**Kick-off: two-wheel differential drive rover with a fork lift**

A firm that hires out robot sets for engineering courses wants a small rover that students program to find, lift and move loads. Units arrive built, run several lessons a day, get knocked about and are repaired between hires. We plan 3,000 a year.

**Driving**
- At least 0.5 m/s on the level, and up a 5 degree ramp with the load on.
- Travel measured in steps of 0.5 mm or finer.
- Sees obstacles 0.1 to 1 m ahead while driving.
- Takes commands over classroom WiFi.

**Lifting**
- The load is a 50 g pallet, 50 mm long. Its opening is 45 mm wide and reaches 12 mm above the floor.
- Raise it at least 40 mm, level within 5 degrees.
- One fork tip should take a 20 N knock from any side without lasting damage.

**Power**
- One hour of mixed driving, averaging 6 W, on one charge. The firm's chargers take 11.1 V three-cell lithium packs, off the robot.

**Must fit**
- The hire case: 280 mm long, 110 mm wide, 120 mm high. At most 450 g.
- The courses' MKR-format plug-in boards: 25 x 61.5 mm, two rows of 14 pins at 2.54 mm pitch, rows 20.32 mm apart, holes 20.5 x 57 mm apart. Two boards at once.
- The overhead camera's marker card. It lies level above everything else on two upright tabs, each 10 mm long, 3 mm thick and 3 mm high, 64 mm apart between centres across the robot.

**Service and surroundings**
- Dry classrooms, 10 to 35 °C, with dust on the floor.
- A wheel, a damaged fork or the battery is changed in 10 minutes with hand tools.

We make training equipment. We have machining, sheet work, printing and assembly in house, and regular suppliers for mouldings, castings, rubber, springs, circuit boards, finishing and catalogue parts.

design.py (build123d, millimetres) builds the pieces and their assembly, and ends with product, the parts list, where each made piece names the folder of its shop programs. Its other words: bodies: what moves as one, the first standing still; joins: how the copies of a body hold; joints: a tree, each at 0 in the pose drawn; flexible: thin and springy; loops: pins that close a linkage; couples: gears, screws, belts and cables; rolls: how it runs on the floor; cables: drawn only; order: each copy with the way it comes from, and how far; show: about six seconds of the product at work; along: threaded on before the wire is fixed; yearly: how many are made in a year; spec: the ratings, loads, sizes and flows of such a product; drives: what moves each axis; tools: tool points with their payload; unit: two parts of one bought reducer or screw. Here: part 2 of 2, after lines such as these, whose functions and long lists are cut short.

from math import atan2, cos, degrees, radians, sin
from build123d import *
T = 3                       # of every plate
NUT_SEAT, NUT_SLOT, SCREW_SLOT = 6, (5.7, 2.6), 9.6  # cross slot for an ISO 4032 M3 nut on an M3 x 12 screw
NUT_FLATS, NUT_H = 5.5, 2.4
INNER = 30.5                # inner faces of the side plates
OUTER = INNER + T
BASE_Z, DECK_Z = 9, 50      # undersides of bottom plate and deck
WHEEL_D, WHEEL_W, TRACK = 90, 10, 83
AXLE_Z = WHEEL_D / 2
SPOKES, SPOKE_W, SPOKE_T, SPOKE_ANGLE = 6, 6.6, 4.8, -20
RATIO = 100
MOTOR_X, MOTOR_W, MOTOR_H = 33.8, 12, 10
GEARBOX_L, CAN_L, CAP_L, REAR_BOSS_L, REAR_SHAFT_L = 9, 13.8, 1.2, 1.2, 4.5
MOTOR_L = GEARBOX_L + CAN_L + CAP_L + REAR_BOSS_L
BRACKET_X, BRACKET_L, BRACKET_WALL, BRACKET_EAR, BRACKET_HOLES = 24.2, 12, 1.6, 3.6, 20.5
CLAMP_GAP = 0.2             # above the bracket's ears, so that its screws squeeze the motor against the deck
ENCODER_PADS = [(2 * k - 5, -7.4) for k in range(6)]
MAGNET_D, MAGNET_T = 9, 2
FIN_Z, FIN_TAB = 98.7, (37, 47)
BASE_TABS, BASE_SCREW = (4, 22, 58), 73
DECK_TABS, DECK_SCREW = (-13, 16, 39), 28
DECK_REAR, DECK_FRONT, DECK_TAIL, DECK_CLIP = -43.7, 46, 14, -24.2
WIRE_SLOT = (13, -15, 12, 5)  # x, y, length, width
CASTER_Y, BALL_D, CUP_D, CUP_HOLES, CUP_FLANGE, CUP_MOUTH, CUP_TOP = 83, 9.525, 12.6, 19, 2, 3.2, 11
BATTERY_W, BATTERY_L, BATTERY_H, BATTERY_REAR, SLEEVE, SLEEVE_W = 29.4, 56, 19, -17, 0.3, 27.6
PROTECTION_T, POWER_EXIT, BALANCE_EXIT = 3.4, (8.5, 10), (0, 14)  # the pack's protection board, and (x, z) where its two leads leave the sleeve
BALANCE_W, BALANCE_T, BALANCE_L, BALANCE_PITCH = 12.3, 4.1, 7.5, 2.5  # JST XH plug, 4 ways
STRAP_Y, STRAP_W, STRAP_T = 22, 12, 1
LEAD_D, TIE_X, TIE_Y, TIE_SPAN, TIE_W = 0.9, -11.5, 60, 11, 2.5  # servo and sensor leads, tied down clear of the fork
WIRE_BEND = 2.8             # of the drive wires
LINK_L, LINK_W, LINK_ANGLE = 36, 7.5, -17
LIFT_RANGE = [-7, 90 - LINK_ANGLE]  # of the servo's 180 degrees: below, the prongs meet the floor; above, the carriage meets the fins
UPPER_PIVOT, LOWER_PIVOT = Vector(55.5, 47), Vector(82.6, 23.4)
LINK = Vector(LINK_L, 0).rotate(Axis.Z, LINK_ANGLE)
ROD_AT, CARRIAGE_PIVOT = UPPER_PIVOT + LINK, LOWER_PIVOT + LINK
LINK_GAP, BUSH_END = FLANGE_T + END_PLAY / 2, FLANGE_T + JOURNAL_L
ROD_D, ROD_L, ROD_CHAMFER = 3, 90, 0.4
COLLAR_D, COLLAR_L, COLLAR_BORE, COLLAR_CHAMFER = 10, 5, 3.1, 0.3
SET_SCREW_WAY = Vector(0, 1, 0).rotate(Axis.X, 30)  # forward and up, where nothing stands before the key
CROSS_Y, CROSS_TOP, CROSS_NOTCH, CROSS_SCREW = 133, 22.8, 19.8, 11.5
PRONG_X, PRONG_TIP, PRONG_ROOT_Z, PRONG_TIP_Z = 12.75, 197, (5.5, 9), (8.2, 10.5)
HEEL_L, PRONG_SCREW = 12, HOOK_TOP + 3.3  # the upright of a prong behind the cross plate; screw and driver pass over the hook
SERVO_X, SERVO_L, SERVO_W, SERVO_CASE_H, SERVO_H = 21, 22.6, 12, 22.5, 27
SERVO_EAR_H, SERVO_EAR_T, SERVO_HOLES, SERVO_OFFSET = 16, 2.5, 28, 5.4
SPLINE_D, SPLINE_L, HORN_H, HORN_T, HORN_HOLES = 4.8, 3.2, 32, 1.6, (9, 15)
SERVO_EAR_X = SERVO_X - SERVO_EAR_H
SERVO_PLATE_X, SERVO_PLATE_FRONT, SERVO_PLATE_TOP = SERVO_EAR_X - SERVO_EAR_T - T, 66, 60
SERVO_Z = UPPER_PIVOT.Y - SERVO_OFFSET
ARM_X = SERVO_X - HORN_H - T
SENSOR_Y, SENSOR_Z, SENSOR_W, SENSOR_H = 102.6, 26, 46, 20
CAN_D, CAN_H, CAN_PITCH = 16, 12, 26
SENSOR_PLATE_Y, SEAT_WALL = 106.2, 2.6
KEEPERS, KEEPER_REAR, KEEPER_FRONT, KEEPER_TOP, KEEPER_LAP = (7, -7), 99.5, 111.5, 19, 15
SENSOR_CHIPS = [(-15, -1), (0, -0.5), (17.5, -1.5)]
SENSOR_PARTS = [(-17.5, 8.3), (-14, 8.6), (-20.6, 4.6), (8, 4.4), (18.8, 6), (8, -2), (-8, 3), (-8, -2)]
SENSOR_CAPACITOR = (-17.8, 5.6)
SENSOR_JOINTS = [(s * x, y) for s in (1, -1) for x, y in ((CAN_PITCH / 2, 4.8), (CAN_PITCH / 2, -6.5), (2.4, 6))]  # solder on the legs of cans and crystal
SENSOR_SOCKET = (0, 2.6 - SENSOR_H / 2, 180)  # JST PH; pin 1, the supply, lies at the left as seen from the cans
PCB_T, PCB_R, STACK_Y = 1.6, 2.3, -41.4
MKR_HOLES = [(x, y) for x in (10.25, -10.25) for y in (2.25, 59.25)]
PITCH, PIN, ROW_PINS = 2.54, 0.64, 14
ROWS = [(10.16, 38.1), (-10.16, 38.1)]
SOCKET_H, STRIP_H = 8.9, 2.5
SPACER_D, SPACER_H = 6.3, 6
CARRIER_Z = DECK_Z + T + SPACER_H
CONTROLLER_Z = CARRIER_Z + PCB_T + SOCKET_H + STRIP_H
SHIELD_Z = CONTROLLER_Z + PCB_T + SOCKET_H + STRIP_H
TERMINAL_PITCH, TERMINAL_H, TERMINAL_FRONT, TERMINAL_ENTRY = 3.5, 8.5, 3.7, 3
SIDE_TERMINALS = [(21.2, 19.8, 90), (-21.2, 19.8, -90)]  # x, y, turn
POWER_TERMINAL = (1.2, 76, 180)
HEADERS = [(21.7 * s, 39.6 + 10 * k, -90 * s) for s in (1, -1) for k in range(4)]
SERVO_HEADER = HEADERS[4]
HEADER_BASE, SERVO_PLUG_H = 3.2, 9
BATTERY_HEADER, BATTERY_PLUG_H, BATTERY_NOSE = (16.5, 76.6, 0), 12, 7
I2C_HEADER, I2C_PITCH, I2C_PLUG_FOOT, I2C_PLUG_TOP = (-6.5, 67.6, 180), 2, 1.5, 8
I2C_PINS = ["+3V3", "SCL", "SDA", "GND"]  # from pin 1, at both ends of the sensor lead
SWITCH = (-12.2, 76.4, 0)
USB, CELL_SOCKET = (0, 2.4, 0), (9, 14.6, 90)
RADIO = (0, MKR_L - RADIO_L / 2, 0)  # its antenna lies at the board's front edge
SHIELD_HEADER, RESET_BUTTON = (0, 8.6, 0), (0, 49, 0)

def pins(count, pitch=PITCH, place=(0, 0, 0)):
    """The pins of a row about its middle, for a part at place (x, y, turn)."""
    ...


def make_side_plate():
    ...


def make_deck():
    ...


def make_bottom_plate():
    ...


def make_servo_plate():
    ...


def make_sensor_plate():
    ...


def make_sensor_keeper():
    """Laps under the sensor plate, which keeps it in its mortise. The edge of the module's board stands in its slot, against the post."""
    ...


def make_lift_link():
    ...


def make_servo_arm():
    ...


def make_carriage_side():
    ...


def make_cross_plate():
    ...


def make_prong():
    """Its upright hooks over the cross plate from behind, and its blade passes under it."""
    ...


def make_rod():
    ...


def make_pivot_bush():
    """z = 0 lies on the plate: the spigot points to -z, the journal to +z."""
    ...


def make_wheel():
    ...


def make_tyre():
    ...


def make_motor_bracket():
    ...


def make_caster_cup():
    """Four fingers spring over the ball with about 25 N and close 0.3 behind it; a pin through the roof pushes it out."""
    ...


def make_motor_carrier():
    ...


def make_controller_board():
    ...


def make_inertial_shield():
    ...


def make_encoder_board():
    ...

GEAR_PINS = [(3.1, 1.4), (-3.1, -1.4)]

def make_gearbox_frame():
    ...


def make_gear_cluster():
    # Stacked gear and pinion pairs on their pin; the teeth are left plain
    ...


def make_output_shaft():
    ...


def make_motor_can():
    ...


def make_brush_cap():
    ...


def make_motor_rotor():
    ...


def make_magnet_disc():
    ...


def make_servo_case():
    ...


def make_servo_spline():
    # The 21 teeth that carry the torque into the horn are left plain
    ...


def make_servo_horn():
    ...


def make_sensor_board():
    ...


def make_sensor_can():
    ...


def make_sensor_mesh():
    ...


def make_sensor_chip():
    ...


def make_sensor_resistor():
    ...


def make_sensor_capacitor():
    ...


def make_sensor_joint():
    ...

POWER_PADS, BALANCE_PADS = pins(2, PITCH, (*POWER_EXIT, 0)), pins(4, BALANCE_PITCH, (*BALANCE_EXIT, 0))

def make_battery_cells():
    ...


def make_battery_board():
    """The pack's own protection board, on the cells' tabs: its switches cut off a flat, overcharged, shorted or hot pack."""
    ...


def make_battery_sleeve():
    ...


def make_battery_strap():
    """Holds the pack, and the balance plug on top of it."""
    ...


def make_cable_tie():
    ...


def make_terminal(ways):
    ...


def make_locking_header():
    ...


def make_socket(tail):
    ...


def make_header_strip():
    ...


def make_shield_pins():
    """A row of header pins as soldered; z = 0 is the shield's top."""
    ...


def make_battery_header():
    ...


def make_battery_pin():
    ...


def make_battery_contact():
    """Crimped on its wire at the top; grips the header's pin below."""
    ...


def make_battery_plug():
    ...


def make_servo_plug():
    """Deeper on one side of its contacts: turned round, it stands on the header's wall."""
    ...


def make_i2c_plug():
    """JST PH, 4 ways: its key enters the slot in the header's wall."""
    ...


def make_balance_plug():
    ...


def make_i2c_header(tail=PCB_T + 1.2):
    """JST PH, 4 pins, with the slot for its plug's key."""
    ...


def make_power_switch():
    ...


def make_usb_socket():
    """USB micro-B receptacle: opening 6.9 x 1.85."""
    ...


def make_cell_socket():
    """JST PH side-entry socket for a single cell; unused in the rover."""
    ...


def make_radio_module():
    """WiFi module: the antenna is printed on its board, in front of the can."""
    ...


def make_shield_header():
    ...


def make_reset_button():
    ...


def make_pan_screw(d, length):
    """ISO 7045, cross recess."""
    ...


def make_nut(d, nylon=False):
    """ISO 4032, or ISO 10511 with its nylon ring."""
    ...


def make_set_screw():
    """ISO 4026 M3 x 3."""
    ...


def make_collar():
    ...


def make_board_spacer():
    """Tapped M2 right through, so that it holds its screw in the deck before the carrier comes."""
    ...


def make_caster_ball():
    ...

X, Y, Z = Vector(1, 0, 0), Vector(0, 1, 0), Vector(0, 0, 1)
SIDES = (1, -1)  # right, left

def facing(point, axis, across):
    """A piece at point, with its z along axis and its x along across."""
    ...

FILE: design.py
def lengthwise(x, pivot=Vector(), angle=0):
    """A plate that stands along the robot, from x to x + T."""
    return facing((x, pivot.X, pivot.Y), X, Y) * Rot(0, 0, angle)


def beside(side, inner):
    """Where a plate starts whose inner face lies at inner on that side."""
    return inner if side > 0 else -inner - T


def on_board(z, place):
    """A part on top of the board whose underside lies at z."""
    return Location((place[0], place[1] + STACK_Y, z + PCB_T), place[2])


def at_pivot(side, x, pivot, way=1):
    return facing((side * x, pivot.X, pivot.Y), X * side * way, Y)


MOTORS = [facing((s * MOTOR_X, 0, AXLE_Z), X * s, Y * s) for s in SIDES]
ENCODERS = [m * Location((0, 0, -MOTOR_L), (0, 180, 0)) for m in MOTORS]
WHEELS = [facing((s * TRACK / 2, 0, AXLE_Z), X * s, Y * s) * Rot(0, 0, s * SPOKE_ANGLE) for s in SIDES]
BRACKET_BOLTS = [(s * BRACKET_X, e * BRACKET_HOLES / 2) for s in SIDES for e in SIDES]
SERVO = facing((SERVO_X, UPPER_PIVOT.X, UPPER_PIVOT.Y), -X, -Z)
HORN = facing(SERVO.position, -X, (0, LINK.X, LINK.Y))
HORN_BOLTS = [UPPER_PIVOT + LINK * r / LINK_L for r in HORN_HOLES]
EAR_BOLTS = [Vector(UPPER_PIVOT.X, SERVO_Z + s * SERVO_HOLES / 2) for s in SIDES]
SENSOR = facing((0, SENSOR_Y, SENSOR_Z), -Y, X)
SENSOR_PLUG = SENSOR * Location((*SENSOR_SOCKET[:2], I2C_PLUG_FOOT), SENSOR_SOCKET[2])
LEAD_PLUG = on_board(CARRIER_Z + I2C_PLUG_FOOT, I2C_HEADER)
BATTERY = Pos(0, BATTERY_REAR, BASE_Z + T)
BALANCE_PLUG = facing((0, STRAP_Y - BALANCE_L / 2, BASE_Z + T + BATTERY_H + BALANCE_T / 2), Y, X)
COLLARS = [facing((s * (OUTER + COLLAR_L / 2), ROD_AT.X, ROD_AT.Y), X, SET_SCREW_WAY) for s in SIDES]
# screws into cross slots: where each meets the slotted plate's edge, the way it comes from, and that plate's normal
FRAME_BOLTS = [((s * INNER, y, z + T / 2), X * s, Z) for y, z in ((BASE_SCREW, BASE_Z), (DECK_SCREW, DECK_Z)) for s in SIDES]
FRAME_BOLTS += [((SERVO_PLATE_X + T / 2, UPPER_PIVOT.X, BASE_Z + T), -Z, X), ((0, SENSOR_PLATE_Y + T / 2, BASE_Z + T), -Z, Y)]
FORK_BOLTS = [((s * INNER, CROSS_Y + T / 2, CROSS_SCREW), X * s, Y) for s in SIDES] + [((s * PRONG_X, CROSS_Y, PRONG_SCREW), Y, X) for s in SIDES]
SLOT_BOLTS = [facing(*bolt) for bolt in FRAME_BOLTS + FORK_BOLTS]
# pivot screws: upper, lower and carriage pivots as (place, face under the head, face under the nut)
PIVOTS = [(UPPER_PIVOT, OUTER, INNER - BUSH_END), (LOWER_PIVOT, OUTER + BUSH_END, INNER), (CARRIAGE_PIVOT, OUTER + BUSH_END, INNER)]
# bushes: (place, face of the plate, 1 if the journal points out and -1 if in)
BUSHES = [(UPPER_PIVOT, INNER, -1), (LOWER_PIVOT, OUTER, 1), (CARRIAGE_PIVOT, OUTER, 1), (ROD_AT, INNER, -1)]
UPPER_LINK_X, LOWER_LINK_X = INNER - LINK_GAP - T, OUTER + LINK_GAP  # inner faces


if __name__ == "__main__":
    side_plate, link, carriage_side, prong = make_side_plate(), make_lift_link(), make_carriage_side(), make_prong()
    wheel, tyre, bracket, spacer, collar = make_wheel(), make_tyre(), make_motor_bracket(), make_board_spacer(), make_collar()
    battery_pin, battery_contact = make_battery_pin(), make_battery_contact()
    gearbox, cluster, shaft, can, cap = make_gearbox_frame(), make_gear_cluster(), make_output_shaft(), make_motor_can(), make_brush_cap()
    rotor, magnet, encoder = make_motor_rotor(), make_magnet_disc(), make_encoder_board()
    keeper, sensor_can, mesh, chip, resistor = make_sensor_keeper(), make_sensor_can(), make_sensor_mesh(), make_sensor_chip(), make_sensor_resistor()
    terminal, header, strip, shield_pins = make_terminal(8), make_locking_header(), make_header_strip(), make_shield_pins()
    socket, stacking_socket = make_socket(PCB_T + 1.2), make_socket(PCB_T + STRIP_H + 6)
    m3_screw, m3_nut, locknut, m2_nut, set_screw = make_pan_screw(3, 12), make_nut(3), make_nut(3, nylon=True), make_nut(2), make_set_screw()
    m2_screw, board_screw = make_pan_screw(2, 8), make_pan_screw(2, 20)
    bush, i2c_plug, joint = make_pivot_bush(), make_i2c_plug(), make_sensor_joint()
    assembly = Compound(children=[
        Pos(0, 0, BASE_Z) * make_bottom_plate(),  # Bottom plate-1
        Pos(0, 0, DECK_Z) * make_deck(),  # Deck-1
        *[lengthwise(beside(s, INNER)) * side_plate for s in SIDES],  # Side plate
        lengthwise(SERVO_PLATE_X) * make_servo_plate(),  # Servo plate-1
        facing((0, SENSOR_PLATE_Y + T, 0), -Y, X) * make_sensor_plate(),  # Sensor plate-1
        *[lengthwise(x - T / 2) * keeper for x in KEEPERS],  # Sensor keeper
        *[place * Pos(0, 0, T) * m3_screw for place in SLOT_BOLTS],  # Plate screw
        *[place * Pos(0, 0, -NUT_SEAT - NUT_H) * m3_nut for place in SLOT_BOLTS],  # Plate nut

        *[m * gearbox for m in MOTORS],  # Gearbox frame
        *[m * Pos(*p) * cluster for m in MOTORS for p in GEAR_PINS],  # Gear cluster
        *[m * Pos(0, 0, -GEARBOX_L) * can for m in MOTORS],  # Motor can
        *[m * Pos(0, 0, -GEARBOX_L - CAN_L) * cap for m in MOTORS],  # Brush cap
        *[m * rotor for m in MOTORS],  # Motor rotor
        *[m * Rot(0, 0, s * SPOKE_ANGLE) * shaft for m, s in zip(MOTORS, SIDES)],  # Output shaft
        *[e * encoder for e in ENCODERS],  # Encoder board
        *[e * Pos(0, 0, REAR_SHAFT_L - MAGNET_T) * magnet for e in ENCODERS],  # Magnet disc
        *[facing((s * BRACKET_X, 0, DECK_Z - CLAMP_GAP), -Z, Y * s) * bracket for s in SIDES],  # Motor bracket
        *[Pos(x, y, DECK_Z + T) * m2_screw for x, y in BRACKET_BOLTS],  # Bracket screw
        *[Pos(x, y, DECK_Z - CLAMP_GAP - BRACKET_EAR) * m2_nut for x, y in BRACKET_BOLTS],  # Bracket nut
        *[w * wheel for w in WHEELS],  # Wheel
        *[w * tyre for w in WHEELS],  # Tyre

        Pos(0, CASTER_Y, 0) * make_caster_cup(),  # Caster cup-1
        Pos(0, CASTER_Y, BALL_D / 2) * make_caster_ball(),  # Caster ball-1
        *[facing((s * CUP_HOLES / 2, CASTER_Y, BASE_Z - CUP_FLANGE), -Z, X) * m2_screw for s in SIDES],  # Caster screw
        *[Pos(s * CUP_HOLES / 2, CASTER_Y, BASE_Z + T) * m2_nut for s in SIDES],  # Caster nut
        BATTERY * make_battery_cells(),  # Battery cells-1
        BATTERY * make_battery_board(),  # Battery board-1
        BATTERY * make_battery_sleeve(),  # Battery sleeve-1
        BALANCE_PLUG * make_balance_plug(),  # Balance plug-1
        Pos(0, STRAP_Y, BASE_Z) * make_battery_strap(),  # Battery strap-1
        Pos(TIE_X, TIE_Y, BASE_Z) * make_cable_tie(),  # Cable tie-1

        SERVO * make_servo_case(),  # Servo case-1
        HORN * make_servo_spline(),  # Servo spline-1
        HORN * make_servo_horn(),  # Servo horn-1
        HORN * Pos(0, 0, HORN_H) * make_pan_screw(2, 6),  # Horn screw-1
        *[at_pivot(1, SERVO_PLATE_X, p, -1) * m2_screw for p in EAR_BOLTS],  # Servo screw
        *[at_pivot(1, SERVO_EAR_X, p) * m2_nut for p in EAR_BOLTS],  # Servo nut
        lengthwise(ARM_X, UPPER_PIVOT, LINK_ANGLE) * make_servo_arm(),  # Servo arm-1
        *[at_pivot(1, ARM_X, p, -1) * m2_screw for p in HORN_BOLTS],  # Arm screw
        *[at_pivot(1, ARM_X + T + HORN_T, p) * m2_nut for p in HORN_BOLTS],  # Arm nut
        *[lengthwise(beside(s, UPPER_LINK_X), UPPER_PIVOT, LINK_ANGLE) * link for s in SIDES],  # Lift link
        *[lengthwise(beside(s, LOWER_LINK_X), LOWER_PIVOT, LINK_ANGLE) * link for s in SIDES],  # Lift link
        *[at_pivot(s, face, p, way) * bush for p, face, way in BUSHES for s in SIDES],  # Pivot bush
        *[at_pivot(s, head, p) * m3_screw for p, head, _ in PIVOTS for s in SIDES],  # Pivot screw
        *[at_pivot(s, nut, p, -1) * locknut for p, _, nut in PIVOTS for s in SIDES],  # Pivot nut
        *[lengthwise(beside(s, INNER)) * carriage_side for s in SIDES],  # Carriage side
        facing((0, CROSS_Y + T, 0), -Y, X) * make_cross_plate(),  # Cross plate-1
        *[lengthwise(s * PRONG_X - T / 2) * prong for s in SIDES],  # Prong
        lengthwise(0, ROD_AT) * make_rod(),  # Rod-1
        *[c * collar for c in COLLARS],  # Collar
        *[c * Location((ROD_D / 2 + 3, 0, 0), (0, 90, 0)) * set_screw for c in COLLARS],  # Set screw

        SENSOR * make_sensor_board(),  # Sensor board-1
        *[SENSOR * Pos(s * CAN_PITCH / 2, 0, -PCB_T) * sensor_can for s in SIDES],  # Sensor can
        *[SENSOR * Pos(s * CAN_PITCH / 2, 0, 0.9 - PCB_T - CAN_H) * mesh for s in SIDES],  # Sensor mesh
        *[SENSOR * Pos(*p) * chip for p in SENSOR_CHIPS],  # Sensor chip
        *[SENSOR * Pos(*p) * resistor for p in SENSOR_PARTS],  # Sensor resistor
        SENSOR * Pos(*SENSOR_CAPACITOR) * make_sensor_capacitor(),  # Sensor capacitor-1
        *[SENSOR * Pos(*p) * joint for p in SENSOR_JOINTS],  # Sensor joint
        SENSOR_PLUG * i2c_plug,  # Sensor plug-1

        *[facing((x, y + STACK_Y, DECK_Z), -Z, X) * board_screw for x, y in MKR_HOLES],  # Board screw
        *[Pos(x, y + STACK_Y, DECK_Z + T) * spacer for x, y in MKR_HOLES],  # Board spacer
        *[on_board(CARRIER_Z, (x, y, 0)) * m2_nut for x, y in MKR_HOLES],  # Board nut
        Pos(0, STACK_Y, CARRIER_Z) * make_motor_carrier(),  # Motor carrier-1
        *[on_board(CARRIER_Z, p) * terminal for p in SIDE_TERMINALS],  # Motor terminal
        on_board(CARRIER_Z, POWER_TERMINAL) * make_terminal(4),  # Power terminal-1
        *[on_board(CARRIER_Z, p) * header for p in HEADERS],  # Locking header
        *[on_board(CARRIER_Z, (*p, 90)) * socket for p in ROWS],  # Carrier socket
        on_board(CARRIER_Z, BATTERY_HEADER) * make_battery_header(),  # Battery header-1
        *[on_board(CARRIER_Z, (*p, 0)) * battery_pin for p in pins(2, PITCH, BATTERY_HEADER)],  # Battery pin
        on_board(CARRIER_Z, I2C_HEADER) * make_i2c_header(),  # Sensor header-1
        on_board(CARRIER_Z, SWITCH) * make_power_switch(),  # Power switch-1
        on_board(CARRIER_Z + STRIP_H, BATTERY_HEADER) * make_battery_plug(),  # Battery plug-1
        *[on_board(CARRIER_Z + STRIP_H, (*p, 0)) * battery_contact for p in pins(2, PITCH, BATTERY_HEADER)],  # Battery contact
        on_board(CARRIER_Z + HEADER_BASE, SERVO_HEADER) * make_servo_plug(),  # Servo plug-1
        LEAD_PLUG * i2c_plug,  # Lead plug-1
        Pos(0, STACK_Y, CONTROLLER_Z) * make_controller_board(),  # Controller board-1
        *[on_board(CONTROLLER_Z, (*p, 90)) * stacking_socket for p in ROWS],  # Stacking socket
        on_board(CONTROLLER_Z, USB) * make_usb_socket(),  # USB socket-1
        on_board(CONTROLLER_Z, CELL_SOCKET) * make_cell_socket(),  # JST socket-1
        on_board(CONTROLLER_Z, RADIO) * make_radio_module(),  # Radio module-1
        Pos(0, STACK_Y, SHIELD_Z) * make_inertial_shield(),  # Inertial shield-1
        *[on_board(z - PCB_T, (*p, 90)) * strip for z in (CONTROLLER_Z, SHIELD_Z) for p in ROWS],  # Header strip
        *[on_board(SHIELD_Z, (*p, 90)) * shield_pins for p in ROWS],  # Shield pins
        on_board(SHIELD_Z, SHIELD_HEADER) * make_shield_header(),  # Shield header-1
        on_board(SHIELD_Z, RESET_BUTTON) * make_reset_button(),  # Reset button-1
    ])


# ======== Wiring
def wire(d, colour, *points):
    """A wire on the chassis through (point, direction) pairs."""
    return {"d": d, "finish": f"{colour} plastic", "through": [["chassis", list(Vector(p)), list(Vector(way).normalized())] for p, way in points]}


DRIVE_COLOURS = ["#8a1814", "black", "#1d3f7a", "#8a7418", "#77777a", "#1e5a2c"]  # red, black, blue, yellow, grey, green


def drive_wires(k):
    """From an encoder board's pads up through the deck, under the carrier and round its edge into the terminal.
    Pads and terminal ways, from the rear: motor +, motor -, 3.3 V, channel A, channel B, ground, each in its own colour. The right lead makes a half twist for it."""
    s, wires = SIDES[k], []
    ways = sorted(y + STACK_Y for _, y in pins(8, TERMINAL_PITCH, SIDE_TERMINALS[k]))
    pads = [(ENCODERS[k] * Pos(*p)).position for p in ENCODER_PADS]
    mouth, entry, under = abs(SIDE_TERMINALS[k][0]) + TERMINAL_FRONT, CARRIER_Z + PCB_T + TERMINAL_ENTRY, DECK_Z + T + 3.2
    for n, (pad, y) in enumerate(zip(pads, ways[:2] + ways[4:])):
        x, rise, low = 11.9 + 0.9 * n, WIRE_SLOT[1] + 0.5 * (n - 2.5), pad.Z - 2 * WIRE_BEND
        wires.append(wire(0.8, DRIVE_COLOURS[n], (pad, X * s), ((s * (x - WIRE_BEND), pad.Y, pad.Z), X * s), ((s * x, pad.Y, pad.Z - WIRE_BEND), -Z),
                          ((s * x, pad.Y - WIRE_BEND, low), -Y), ((s * x, rise + 5, low), -Y), ((s * x, rise, pad.Z), Z), ((s * x, rise, DECK_Z + T - 0.5), Z),
                          ((s * (x + 3.5), rise + (y - rise) * 0.2, under), (s * 8, y - rise, 0)), ((s * (mouth + 0.3), y, under), X * s),
                          ((s * (mouth + 4), y, (under + entry) / 2), Z), ((s * mouth, y, entry), -X * s)))
    return wires


def pack_pad(x, z):
    """A pad on the pack's protection board."""
    return (BATTERY * Pos(x, BATTERY_L - SLEEVE - PROTECTION_T + PCB_T, z)).position


def battery_wires():
    top, front = CARRIER_Z + PCB_T + STRIP_H + BATTERY_PLUG_H, BATTERY_REAR + BATTERY_L
    y, rise = BATTERY_HEADER[1] + STACK_Y, DECK_FRONT - 1
    pads = [pack_pad(*p) for p in POWER_PADS]
    return [wire(1.3, colour, (pad, Y), ((pad.X, front, pad.Z), Y), ((pad.X + 2, rise, 28), (0.3, 0, 1)), ((x, rise, DECK_Z - 3), Z), ((x, rise, top), Z),
                 ((x, (y + rise) / 2, top + (rise - y) / 2), -Y), ((x, y, top), -Z))
            for pad, (x, _), colour in zip(pads, pins(2, PITCH, BATTERY_HEADER), ("black", "#8a1814"))]


def balance_wires():
    """From the ends of the three cells, back over the pack to the plug under the strap."""
    front, end = BATTERY_REAR + BATTERY_L, (BALANCE_PLUG * Pos(0, 0, BALANCE_L)).position
    pads = [pack_pad(*p) for p in BALANCE_PADS]
    bend = (end.Z - pads[0].Z) / 2
    return [wire(LEAD_D, colour, (pad, Y), ((pad.X, front, pad.Z), Y), ((pad.X, front + bend, pad.Z + bend), Z), ((pad.X, front, end.Z), -Y), ((pad.X, end.Y, end.Z), -Y))
            for pad, colour in zip(pads, ("black", "black", "black", "#8a1814"))]


def under_tie(x):
    return [((x, y, BASE_Z + T + LEAD_D / 2), -Y) for y in (TIE_Y + TIE_W, TIE_Y - TIE_W)]


def servo_wires():
    top, foot = CARRIER_Z + PCB_T + HEADER_BASE + SERVO_PLUG_H, SERVO_Z - SERVO_L / 2
    return [wire(LEAD_D, "black", ((SERVO_X - 3, UPPER_PIVOT.X + n, foot), -Z), ((SERVO_X - 4, 64, 22 + n), Y), ((-2, 75 - n, 20 + n), -X), *under_tie(TIE_X - 3.7 + n),
                 ((-21 + n, DECK_FRONT - 2, 30), Z), ((-21 + n, DECK_FRONT - 2, DECK_Z + 1), Z), ((-25 + n, 36, DECK_Z + 6.5 - n), (-0.4, -1, 0)),
                 ((-28.5, 18, DECK_Z + 7 - n), -Y), ((-28.5, y + STACK_Y, 68), Z), ((-28.5, y + STACK_Y, top), Z),
                 (((x - 28.5) / 2, y + STACK_Y, top + 3.4), X), ((x, y + STACK_Y, top), -Z))
            for n, (x, y) in zip((1, 0, -1), pins(3, PITCH, SERVO_HEADER))]


def sensor_wires():
    """Pin 1 to pin 1 and so on, in the order of I2C_PINS: the supply lies toward +x in both plugs, so the four wires run side by side."""
    rise, wires = DECK_FRONT - 2.5, []
    for way, _ in pins(len(I2C_PINS), I2C_PITCH):
        start, end = ((plug * Pos(way, 0, I2C_PLUG_TOP - I2C_PLUG_FOOT)).position for plug in (SENSOR_PLUG, LEAD_PLUG))
        x = TIE_X + 2 + start.X * 0.7
        wires.append(wire(LEAD_D, "#30343a", (start, -Y), (start - Y * 10, -Y), *under_tie(x), ((x, rise, 26), Z), ((x, rise, end.Z - 2), Z),
                          (((x + end.X) / 2, rise - 5.5, end.Z + 3.5), (end.X - x, -12, 0)), (end + (0, 3.5, 3.5), -Y), (end, -Z)))
    return wires


# ======== Product
def copies(name, *numbers):
    return [f"{name}-{n}" for n in numbers]


def put(names, way=None, travel=20, **more):
    step = {"put": [names] if isinstance(names, str) else names, **more}
    return step if way is None else {**step, "from": list(way), "travel": travel}


def hinge(name, on, moves, at, **more):
    return {"name": name, "type": "hinge", "on": on, "moves": moves, "at": list(at), "axis": [1, 0, 0], **more}


def point(x, pivot):
    return [x, pivot.X, pivot.Y]


def motor_steps(n):
    inboard = -X * SIDES[n - 1]
    unit = [f"{name}-{n}" for name in ("Gearbox frame", "Motor can", "Brush cap", "Motor rotor", "Output shaft")] + copies("Gear cluster", 2 * n - 1, 2 * n)
    return {"group": f"motor {n}", "steps": [put(unit), put(f"Encoder board-{n}", inboard), put(f"Magnet disc-{n}", inboard)]}


def side_steps(n):
    out = X * SIDES[n - 1]
    return {"group": f"side {n}", "steps": [put(f"Side plate-{n}"), put(f"Pivot bush-{n}", -out), put(f"Pivot bush-{n + 2}", out),
                                            put(f"Lift link-{n}", -out), put(f"Pivot screw-{n}", out), put(f"Pivot nut-{n}", -out)]}


def carriage_side_steps(n):
    out = X * SIDES[n - 1]
    return {"group": f"carriage side {n}", "steps": [put(f"Carriage side-{n}"), put(f"Pivot bush-{n + 4}", out), put(f"Pivot bush-{n + 6}", -out)]}


def lower_link_steps(n):
    """The link drops over both its journals, and then stays by itself."""
    out = X * SIDES[n - 1]
    return [put(f"Lift link-{n + 2}", out), put(copies("Pivot screw", n + 2, n + 4), out), put(copies("Pivot nut", n + 2, n + 4), path=[list(-out * 5), [0, 0, 90]])]


def prong_steps(n):
    return [put(f"Prong-{n}", path=[[0, -4, 0], [0, 0, -25]]), put(f"Plate nut-{n + 8}", X * SIDES[n - 1], 8), put(f"Plate screw-{n + 8}", Y, 75)]


def wheel_steps(n):
    return {"group": f"wheel {n}", "steps": [put(f"Wheel-{n}"), put(f"Tyre-{n}", X * SIDES[n - 1])]}


PLATE = {"material": "acrylic", "finish": "#2b2b2a plastic"}
GEARMOTOR = "DC motor 12 V 0.75 A with spur gearbox reducer 100:1 and extended rear shaft"
MICRO_SERVO = "micro servo 5 V 0.08 N m, 180 degrees"
ULTRASONIC = "ultrasonic range sensor module HC-SR04, I2C version with JST PH socket, 3 to 5.5 V, 3 mA"
LIPO = "lithium polymer battery pack 3S 11.1 V 800 mAh with protection board and thermistor"
POWER_HEADER, POWER_PLUG = "shrouded polarised pin header 1 x 2, 2.54 mm, 3 A", "JST RCY plug, 2 ways, 3 A"
CARRIER_PARTS = [*copies("Motor terminal", 1, 2), "Power terminal-1", *copies("Locking header", *range(1, 9)), *copies("Carrier socket", 1, 2),
                 "Battery header-1", *copies("Battery pin", 1, 2), "Sensor header-1", "Power switch-1"]
CONTROLLER_PARTS = [*copies("Stacking socket", 1, 2), "USB socket-1", "JST socket-1", "Radio module-1"]
SHIELD_PARTS = [*copies("Shield pins", 1, 2), "Shield header-1", "Reset button-1"]
SENSOR_UNIT = ["Sensor board-1", *copies("Sensor can", 1, 2), *copies("Sensor mesh", 1, 2), *copies("Sensor chip", 1, 2, 3),
               *copies("Sensor resistor", *range(1, len(SENSOR_PARTS) + 1)), "Sensor capacitor-1", *copies("Sensor joint", *range(1, len(SENSOR_JOINTS) + 1))]
UNDER_DECK = [[0, 0, -12], [0, 38, 0], [0, 0, 65]]  # the way of the deck's nuts, through the open front
BUSH_PLATES = [*copies("Side plate", 1, 2, 1, 2), *copies("Carriage side", 1, 2, 1, 2)]

product = {
    "name": "With fork lift",
    "yearly": 3000,
    "pieces": {
        "Bottom plate": {"folder": "bottom_plate", **PLATE},
        "Deck": {"folder": "deck", **PLATE},
        "Side plate": {"folder": "side_plate", **PLATE},
        "Servo plate": {"folder": "servo_plate", **PLATE},
        "Sensor plate": {"folder": "sensor_plate", **PLATE},
        "Sensor keeper": {"folder": "sensor_keeper", **PLATE},
        "Lift link": {"folder": "lift_link", **PLATE, "material": "acetal (POM)"},  # runs dry on its steel bushes
        "Servo arm": {"folder": "servo_arm", **PLATE},
        "Carriage side": {"folder": "carriage_side", **PLATE},
        "Cross plate": {"folder": "cross_plate", **PLATE},
        "Prong": {"folder": "prong", "material": "high-strength steel S700MC", "finish": "blackened steel"},  # acetal would yield at 5 to 6 N on a tip
        "Rod": {"folder": "rod", "material": "stainless steel 303", "finish": "steel"},
        "Pivot bush": {"folder": "pivot_bush", "material": "free-cutting steel 11SMnPb30", "finish": "blackened steel"},
        "Wheel": {"folder": "wheel", "material": "ABS", "finish": "#e6e5e0 plastic"},
        "Tyre": {"folder": "tyre", "material": "silicone", "finish": "#4e4e49 rubber"},
        "Motor bracket": {"folder": "motor_bracket", "material": "ABS", "finish": "black plastic"},
        "Caster cup": {"folder": "caster_cup", "material": "acetal (POM)", "finish": "black plastic"},
        # the boards' colour is their solder mask
        "Motor carrier": {"folder": "motor_carrier", "material": "FR4", "finish": "#2f7cc0 plastic"},
        "Controller board": {"folder": "controller_board", "material": "FR4", "finish": "#86b4d8 plastic"},
        "Inertial shield": {"folder": "inertial_shield", "material": "FR4", "finish": "#5b92d6 plastic"},
        "Encoder board": {"folder": "encoder_board", "material": "FR4", "finish": "green plastic"},
        "Gearbox frame": {"bought": GEARMOTOR, "material": "brass", "finish": "brass", "grams": 2.4},
        "Gear cluster": {"bought": GEARMOTOR, "material": "steel", "finish": "blackened steel", "grams": 0.3},
        "Output shaft": {"bought": GEARMOTOR, "material": "steel", "finish": "steel", "grams": 0.9},
        "Motor can": {"bought": GEARMOTOR, "material": "steel", "finish": "zinc steel", "grams": 3.8},
        "Brush cap": {"bought": GEARMOTOR, "material": "PA6", "finish": "black plastic", "grams": 0.3},
        "Motor rotor": {"bought": GEARMOTOR, "material": "steel", "finish": "steel", "grams": 2},
        "Magnet disc": {"bought": "six-pole encoder magnet disc 9 x 2", "material": "ferrite", "finish": "black plastic", "grams": 0.45},
        "Servo case": {"bought": MICRO_SERVO, "material": "ABS", "finish": "#1c1c1e plastic", "grams": 8.5},
        "Servo spline": {"bought": MICRO_SERVO, "material": "brass", "finish": "brass", "grams": 0.8,
                         "threads": [{"male": False, "d": 2, "pitch": 0.4, "from": [0, 0, SERVO_H + SPLINE_L], "to": [0, 0, SERVO_H + SPLINE_L - 5]}]},
        "Servo horn": {"bought": "single-arm horn for a 4.8 mm, 21-tooth servo spline", "material": "PA6", "finish": "black plastic", "grams": 0.3},
        "Sensor board": {"bought": ULTRASONIC, "material": "FR4", "finish": "#2a7396 paint", "grams": 4},
        "Sensor can": {"bought": ULTRASONIC, "material": "aluminium", "finish": "aluminium", "grams": 2},
        "Sensor mesh": {"bought": ULTRASONIC, "material": "steel", "finish": "black paint", "grams": 0.05},
        "Sensor chip": {"bought": ULTRASONIC, "material": "epoxy", "finish": "black plastic", "grams": 0.13},
        "Sensor resistor": {"bought": ULTRASONIC, "material": "ceramic", "finish": "#9a9a98 paint", "grams": 0.01},
        "Sensor capacitor": {"bought": ULTRASONIC, "material": "ceramic", "finish": "#b8a040 paint", "grams": 0.01},
        "Sensor joint": {"bought": ULTRASONIC, "material": "tin", "finish": "tin", "grams": 0.01},
        "Battery cells": {"bought": LIPO, "material": "aluminium", "finish": "aluminium", "grams": 66},
        "Battery board": {"bought": LIPO, "material": "FR4", "finish": "green plastic", "grams": 1.6},
        "Balance plug": {"bought": "JST XH plug, 4 ways", "material": "PA6", "finish": "white plastic", "grams": 0.4},
        "Battery sleeve": {"bought": LIPO, "material": "PVC", "finish": "#30302e plastic", "grams": 2},
        "Battery strap": {"bought": "hook-and-loop strap 12 x 150", "material": "fabric", "finish": "black fabric", "grams": 1, "flexible": True},
        "Cable tie": {"bought": "cable tie 2.5 x 100", "material": "PA6", "finish": "black plastic", "grams": 0.2, "flexible": True},
        "Motor terminal": {"bought": "screw terminal block, 8 ways, 3.5 mm, 10 A", "material": "PA6", "finish": "#129ad0 plastic", "grams": 5.5},
        "Power terminal": {"bought": "screw terminal block, 4 ways, 3.5 mm, 10 A", "material": "PA6", "finish": "#129ad0 plastic", "grams": 2.8},
        "Locking header": {"bought": "friction-lock header, 3 pins, 2.54 mm, 3 A", "material": "PA6", "finish": "#d6d4cc plastic", "grams": 0.4},
        "Carrier socket": {"bought": "socket strip 1 x 14, 2.54 mm", "material": "PBT", "finish": "#17181b plastic", "grams": 1.3},
        "Stacking socket": {"bought": "stacking socket strip 1 x 14, 2.54 mm", "material": "PBT", "finish": "#3c3c40 plastic", "grams": 1.7},
        "Header strip": {"bought": "header spacer strip 1 x 14, 2.54 mm", "material": "PBT", "finish": "#26262a plastic", "grams": 0.3},
        "Shield pins": {"bought": "pin header 1 x 14, 2.54 mm", "material": "brass", "finish": "tin", "grams": 0.55},
        "Shield header": {"bought": "right-angle friction-lock header, 4 pins, 2.54 mm", "material": "PA6", "finish": "#efede6 plastic", "grams": 0.6},
        "Battery header": {"bought": POWER_HEADER, "material": "PBT", "finish": "#b81410 plastic", "grams": 0.22},
        "Battery pin": {"bought": POWER_HEADER, "material": "brass", "finish": "tin", "grams": 0.04},
        "Sensor header": {"bought": "JST PH header, 4 pins", "material": "PA6", "finish": "white plastic", "grams": 0.25},
        "USB socket": {"bought": "USB micro-B receptacle", "material": "stainless steel", "finish": "tin", "grams": 0.3},
        "JST socket": {"bought": "JST PH side-entry header, 2 pins", "material": "PA6", "finish": "#bdbdb8 plastic", "grams": 0.3},
        "Radio module": {"bought": "WiFi module 2.4 GHz with antenna, 13.2 x 16.6 x 2.4, 3.3 V, 0.35 A", "material": "FR4", "finish": "tin", "grams": 1},
        "Power switch": {"bought": "slide switch 10 x 2.5 x 6.4, 0.5 A", "material": "steel", "finish": "tin", "grams": 0.6},
        "Reset button": {"bought": "tactile switch 3.3 x 3.3, 50 mA", "material": "PA6", "finish": "#e8e6e0 plastic", "grams": 0.1},
        "Battery plug": {"bought": POWER_PLUG, "material": "PA6", "finish": "#d01212 plastic", "grams": 0.3},
        "Battery contact": {"bought": POWER_PLUG, "material": "brass", "finish": "tin", "grams": 0.1},
        "Servo plug": {"bought": "polarised crimp plug, 3 ways, 2.54 mm", "material": "PA6", "finish": "#1c1c1e plastic", "grams": 0.4},
        "Sensor plug": {"bought": "JST PH plug, 4 ways", "material": "PA6", "finish": "white plastic", "grams": 0.25},
        "Lead plug": {"bought": "JST PH plug, 4 ways", "material": "PA6", "finish": "white plastic", "grams": 0.25},
        "Collar": {"bought": "shaft collar 3 x 10 x 5, tapped M3", "material": "steel", "finish": "chrome", "grams": 2.6,
                   "threads": [{"male": False, "d": 3, "pitch": 0.5, "from": [COLLAR_D / 2, 0, 0], "to": [COLLAR_BORE / 2, 0, 0]}]},
        "Board spacer": {"bought": "round nylon spacer 6.3 x 6, tapped M2", "material": "PA6", "finish": "#d8d7d0 plastic", "grams": 0.2,
                         "threads": [{"male": False, "d": 2, "pitch": 0.4, "from": [0, 0, 0], "to": [0, 0, SPACER_H]}]},
        "Caster ball": {"bought": "BALL 9.525"},
        "Plate screw": {"bought": "ISO7045 M3x12"},
        "Plate nut": {"bought": "ISO4032 M3"},
        "Pivot screw": {"bought": "ISO7045 M3x12"},
        "Pivot nut": {"bought": "ISO10511 M3"},
        "Set screw": {"bought": "ISO4026 M3x3"},
        "Horn screw": {"bought": "ISO7045 M2x6"},
        "Board screw": {"bought": "ISO7045 M2x20"},
        **{f"{use} screw": {"bought": "ISO7045 M2x8"} for use in ("Bracket", "Caster", "Arm", "Servo")},
        **{f"{use} nut": {"bought": "ISO4032 M2"} for use in ("Bracket", "Caster", "Arm", "Servo", "Board")},
    },

    "bodies": {
        "chassis": ["Bottom plate-1"],
        "right wheel": ["Wheel-1", "Tyre-1", "Output shaft-1"],
        "left wheel": ["Wheel-2", "Tyre-2", "Output shaft-2"],
        "right rotor": ["Motor rotor-1", "Magnet disc-1"],
        "left rotor": ["Motor rotor-2", "Magnet disc-2"],
        "caster ball": ["Caster ball-1"],
        "servo arm": ["Servo arm-1", "Servo spline-1", "Servo horn-1", "Horn screw-1", *copies("Arm screw", 1, 2), *copies("Arm nut", 1, 2)],
        "right upper link": ["Lift link-1"],
        "left upper link": ["Lift link-2"],
        "right lower link": ["Lift link-3"],
        "left lower link": ["Lift link-4"],
        "carriage": ["Cross plate-1", "Rod-1", *[c for name in ("Carriage side", "Prong", "Collar", "Set screw") for c in copies(name, 1, 2)],
                     *copies("Plate screw", 7, 8, 9, 10), *copies("Plate nut", 7, 8, 9, 10), *copies("Pivot screw", 5, 6), *copies("Pivot nut", 5, 6),
                     *copies("Pivot bush", 5, 6, 7, 8)],
    },
    # "press": the tyres are stretched on, plugs and stacked boards hold by their contacts, the horn sits on a spline under its screw
    #          the bushes are 0.02 tight in their plates; the sensor cans are gripped by nibs, the motor shafts by the wheels' ribs
    # "tie": the battery strap closes by hook and loop over the pack and its balance plug; the cable tie holds the servo and sensor leads to the plate
    "joins": [
        *[[f"{a}-{n}", f"{b}-{n}", how] for n in (1, 2) for a, b, how in (
            ("Wheel", "Output shaft", "press"), ("Tyre", "Wheel", "press"), ("Magnet disc", "Motor rotor", "press"), ("Encoder board", "Brush cap", "solder"),
            ("Stacking socket", "Carrier socket", "press"), ("Shield pins", "Stacking socket", "press"), ("Header strip", "Stacking socket", "press"),
            ("Battery contact", "Battery pin", "press"))],
        *[[f"Header strip-{n + 2}", f"Shield pins-{n}", "press"] for n in (1, 2)],
        *[[f"Pivot bush-{n}", plate, "press"] for n, plate in enumerate(BUSH_PLATES, 1)],
        *[[f"Sensor can-{n}", "Sensor plate-1", "press"] for n in (1, 2)],
        *[[part, "Motor carrier-1", "solder"] for part in CARRIER_PARTS],
        *[[part, "Controller board-1", "solder"] for part in CONTROLLER_PARTS],
        *[[part, "Inertial shield-1", "solder"] for part in SHIELD_PARTS],
        ["Servo horn-1", "Servo spline-1", "press"], ["Servo plug-1", "Locking header-5", "press"],
        ["Lead plug-1", "Sensor header-1", "press"], ["Sensor plug-1", "Sensor board-1", "press"], ["Battery strap-1", "Battery cells-1", "tie"],
        ["Battery strap-1", "Balance plug-1", "tie"], ["Battery board-1", "Battery cells-1", "solder"], ["Cable tie-1", "Bottom plate-1", "tie"],
    ],
    "joints": [
        hinge("right wheel", "chassis", "right wheel", (MOTOR_X, 0, AXLE_Z)),
        hinge("left wheel", "chassis", "left wheel", (-MOTOR_X, 0, AXLE_Z)),
        hinge("right rotor", "chassis", "right rotor", (MOTOR_X - GEARBOX_L, 0, AXLE_Z)),
        hinge("left rotor", "chassis", "left rotor", (GEARBOX_L - MOTOR_X, 0, AXLE_Z)),
        {"name": "caster", "type": "ball", "on": "chassis", "moves": "caster ball", "at": [0, CASTER_Y, BALL_D / 2], "axis": [1, 0, 0]},
        hinge("lift", "chassis", "servo arm", point(SERVO_X - SERVO_H, UPPER_PIVOT), range=LIFT_RANGE),
        hinge("carriage", "servo arm", "carriage", point(ARM_X + T / 2, ROD_AT)),
        hinge("right upper link", "chassis", "right upper link", point(UPPER_LINK_X + T / 2, UPPER_PIVOT)),
        hinge("left upper link", "chassis", "left upper link", point(-UPPER_LINK_X - T / 2, UPPER_PIVOT)),
        hinge("right lower link", "chassis", "right lower link", point(LOWER_LINK_X + T / 2, LOWER_PIVOT)),
        hinge("left lower link", "chassis", "left lower link", point(-LOWER_LINK_X - T / 2, LOWER_PIVOT)),
    ],
    "loops": [{"between": [f"{side} {level} link", "carriage"], "at": point(s * (x + T / 2), pivot), "axis": [1, 0, 0]}
              for side, s in zip(("right", "left"), SIDES) for level, x, pivot in (("lower", LOWER_LINK_X, CARRIAGE_PIVOT), ("upper", UPPER_LINK_X, ROD_AT))],
    "couples": [{"follows": f"{side} rotor", "drive": f"{side} wheel", "ratio": RATIO, "between": [f"Motor rotor-{n}", f"Output shaft-{n}"], "unit": True}
                for n, side in ((1, "right"), (2, "left"))],
    # The wheel motors would stall at 0.13 N m and 0.75 A; their bridges limit them to 0.36 A, the peak given here, which is about where the tyres slip
    "drives": [
        {"joint": "right wheel", "by": ["Motor can-1", "Motor rotor-1"], "rated": 0.05, "peak": 0.06, "speed": 1500},
        {"joint": "left wheel", "by": ["Motor can-2", "Motor rotor-2"], "rated": 0.05, "peak": 0.06, "speed": 1500},
        {"joint": "lift", "by": ["Servo case-1", "Servo spline-1"], "rated": 0.05, "peak": 0.08, "speed": 600},
    ],
    "tools": [{"on": "Prong-1", "at": [PRONG_X, PRONG_TIP - 30, 10], "payload_kg": 0.05}],
    "rolls": {"along": [0, 1, 0], "wheels": [["right wheel", "Tyre-1"], ["left wheel", "Tyre-2"], ["caster.turn", "Caster ball-1"]]},
    # Rails: VM 11.1 V, 2.2 A peak, from the battery by its two wires and the red plug, through a 3 A fuse and two FETs. The power switch works their gates and stops all drives.
    #        5 V, 2 A, from the carrier's step-down converter: controller, servo, and the middle pin of all eight locking headers.
    #        3.3 V, 0.3 A, from the carrier's regulator: its logic, encoders, ultrasonic module. The controller's own regulator feeds it, its radio and the shield.
    #        The pack's own board cuts it off when flat, shorted or hot; it is charged off the robot, through its red plug and its balance lead.
    # Right and left motor, 0.75 A at stall: DRV8871 bridges M1 and M2 (3.6 A, limited to 0.36 A: 2 W in a jammed motor), by the two rear ways of each side terminal and two of the six drive wires.
    # Encoders: 3.3 V, channels A and B and ground to the carrier's SAMD11, by the four front ways of the same terminals and the other four drive wires.
    # Servo, 0.65 A at stall: ground, 5 V and pulses from the servo buffer, by its three wires to the rear left locking header.
    # Ultrasonic module: 3.3 V, SCL, SDA and ground, by four wires with a keyed JST PH plug at each end, to the carrier's I2C header. The inertial shield shares that bus through the stack.
    "cables": [*drive_wires(0), *drive_wires(1), *battery_wires(), *balance_wires(), *servo_wires(), *sensor_wires()],
    "order": [
        motor_steps(1), motor_steps(2), side_steps(1), side_steps(2), carriage_side_steps(1), carriage_side_steps(2), wheel_steps(1), wheel_steps(2),
        {"group": "carrier", "steps": [put("Motor carrier-1"), put(CARRIER_PARTS, Z)]},
        {"group": "controller", "steps": [put("Controller board-1"), put(CONTROLLER_PARTS, Z), put(copies("Header strip", 1, 2), -Z)]},
        {"group": "shield", "steps": [put("Inertial shield-1"), put(SHIELD_PARTS, Z), put(copies("Header strip", 3, 4), -Z)]},
        {"group": "deck", "steps": [
            put("Deck-1"), put(copies("Board spacer", 1, 2, 3, 4), Z), put(copies("Board screw", 1, 2, 3, 4), -Z, 30),
            put("@motor 1", -Z), put("@motor 2", -Z), put(copies("Motor bracket", 1, 2), -Z), put(copies("Bracket nut", 1, 2, 3, 4), -Z),
            put(copies("Bracket screw", 1, 2, 3, 4), Z), put("@carrier", Z, 25), put(copies("Board nut", 1, 2, 3, 4), Z)]},
        {"group": "servo", "steps": [
            put("Servo plate-1"), put(["Servo case-1", "Servo spline-1"], X, 25), put(copies("Servo screw", 1, 2), -X),
            put(copies("Servo nut", 1, 2), X, 25), put("Servo horn-1", -X), put("Horn screw-1", -X), put("Servo arm-1", -X),
            put(copies("Arm screw", 1, 2), -X), put(copies("Arm nut", 1, 2), path=[[4, 0, 0], [0, 25, 10]])]},
        {"group": "sensor", "steps": [
            put("Sensor plate-1"), put(SENSOR_UNIT, -Y), put("Sensor plug-1", -Y), put(copies("Sensor keeper", 1, 2), -Z)]},
        {"group": "caster", "steps": [put("Caster cup-1"), put("Caster ball-1", -Z)]},
        {"group": "fork", "steps": [put("Cross plate-1"), *prong_steps(1), *prong_steps(2)]},
        {"group": "rod", "steps": [put("Rod-1"), put("Collar-1", X), put("Set screw-1", SET_SCREW_WAY)]},  # this collar is the rod's stop
        put("Bottom plate-1"), put("@caster", -Z), put(copies("Caster screw", 1, 2), -Z), put(copies("Caster nut", 1, 2), Z),
        put("@sensor", Z), put("Plate nut-6", Y), put("Plate screw-6", -Z),
        put(["Battery cells-1", "Battery board-1", "Battery sleeve-1"], -Y, 60), put("Balance plug-1", Z), put("Battery strap-1", in_place="threaded"),
        # each plate is screwed fast before the next one comes, and each nut goes into its slot just before its screw
        put("@side 1", X, 30), put("Plate nut-1", Z), put("Plate screw-1", X),
        put("@deck", -X, 75), put("Plate nut-3", path=UNDER_DECK), put("Plate screw-3", X),
        put("@side 2", -X, 30), put("Plate nut-2", Z, 95), put("Plate screw-2", -X), put("Plate nut-4", path=UNDER_DECK), put("Plate screw-4", -X),
        put("@servo", Z, 95), put("Plate nut-5", path=[[8, 0, 0], [0, 20, 0], [0, 0, 85]]), put("Plate screw-5", -Z), put("Cable tie-1", in_place="tied"),
        # the links carry the fork on their bushes before the rod comes
        put("@carriage side 1", X), *lower_link_steps(1), put("@fork", -X, 70), put("Plate nut-7", Y), put("Plate screw-7", X),
        put("@carriage side 2", -X), put("Plate nut-8", Y), put("Plate screw-8", -X), *lower_link_steps(2),
        put("@rod", X, 95), put("Collar-2", -X), put("Set screw-2", SET_SCREW_WAY, 60),
        put(["Servo plug-1", "Lead plug-1", "Battery plug-1", *copies("Battery contact", 1, 2)], Z, 45), put("@controller", Z, 40), put("@shield", Z, 30),
        put("@wheel 1", X), put("@wheel 2", -X),
    ],
    "show": [
        {"move": {"lift": LIFT_RANGE[0]}, "seconds": 0.5},
        {"move": {"roll": 160}, "seconds": 1.3},
        {"move": {"lift": 95}, "seconds": 1.4},
        {"move": {"roll": 0}, "seconds": 1.5},
        {"move": {"lift": 0}, "seconds": 1.3},
    ],
    "spec": {
        "size": [WHEEL_W + TRACK, PRONG_TIP + WHEEL_D / 2, FIN_Z + T],
        "grams": 380,
        "volts": 11.1, "watts": 6, "run_hours": 1,  # power and time are estimates for mixed driving
    },
}
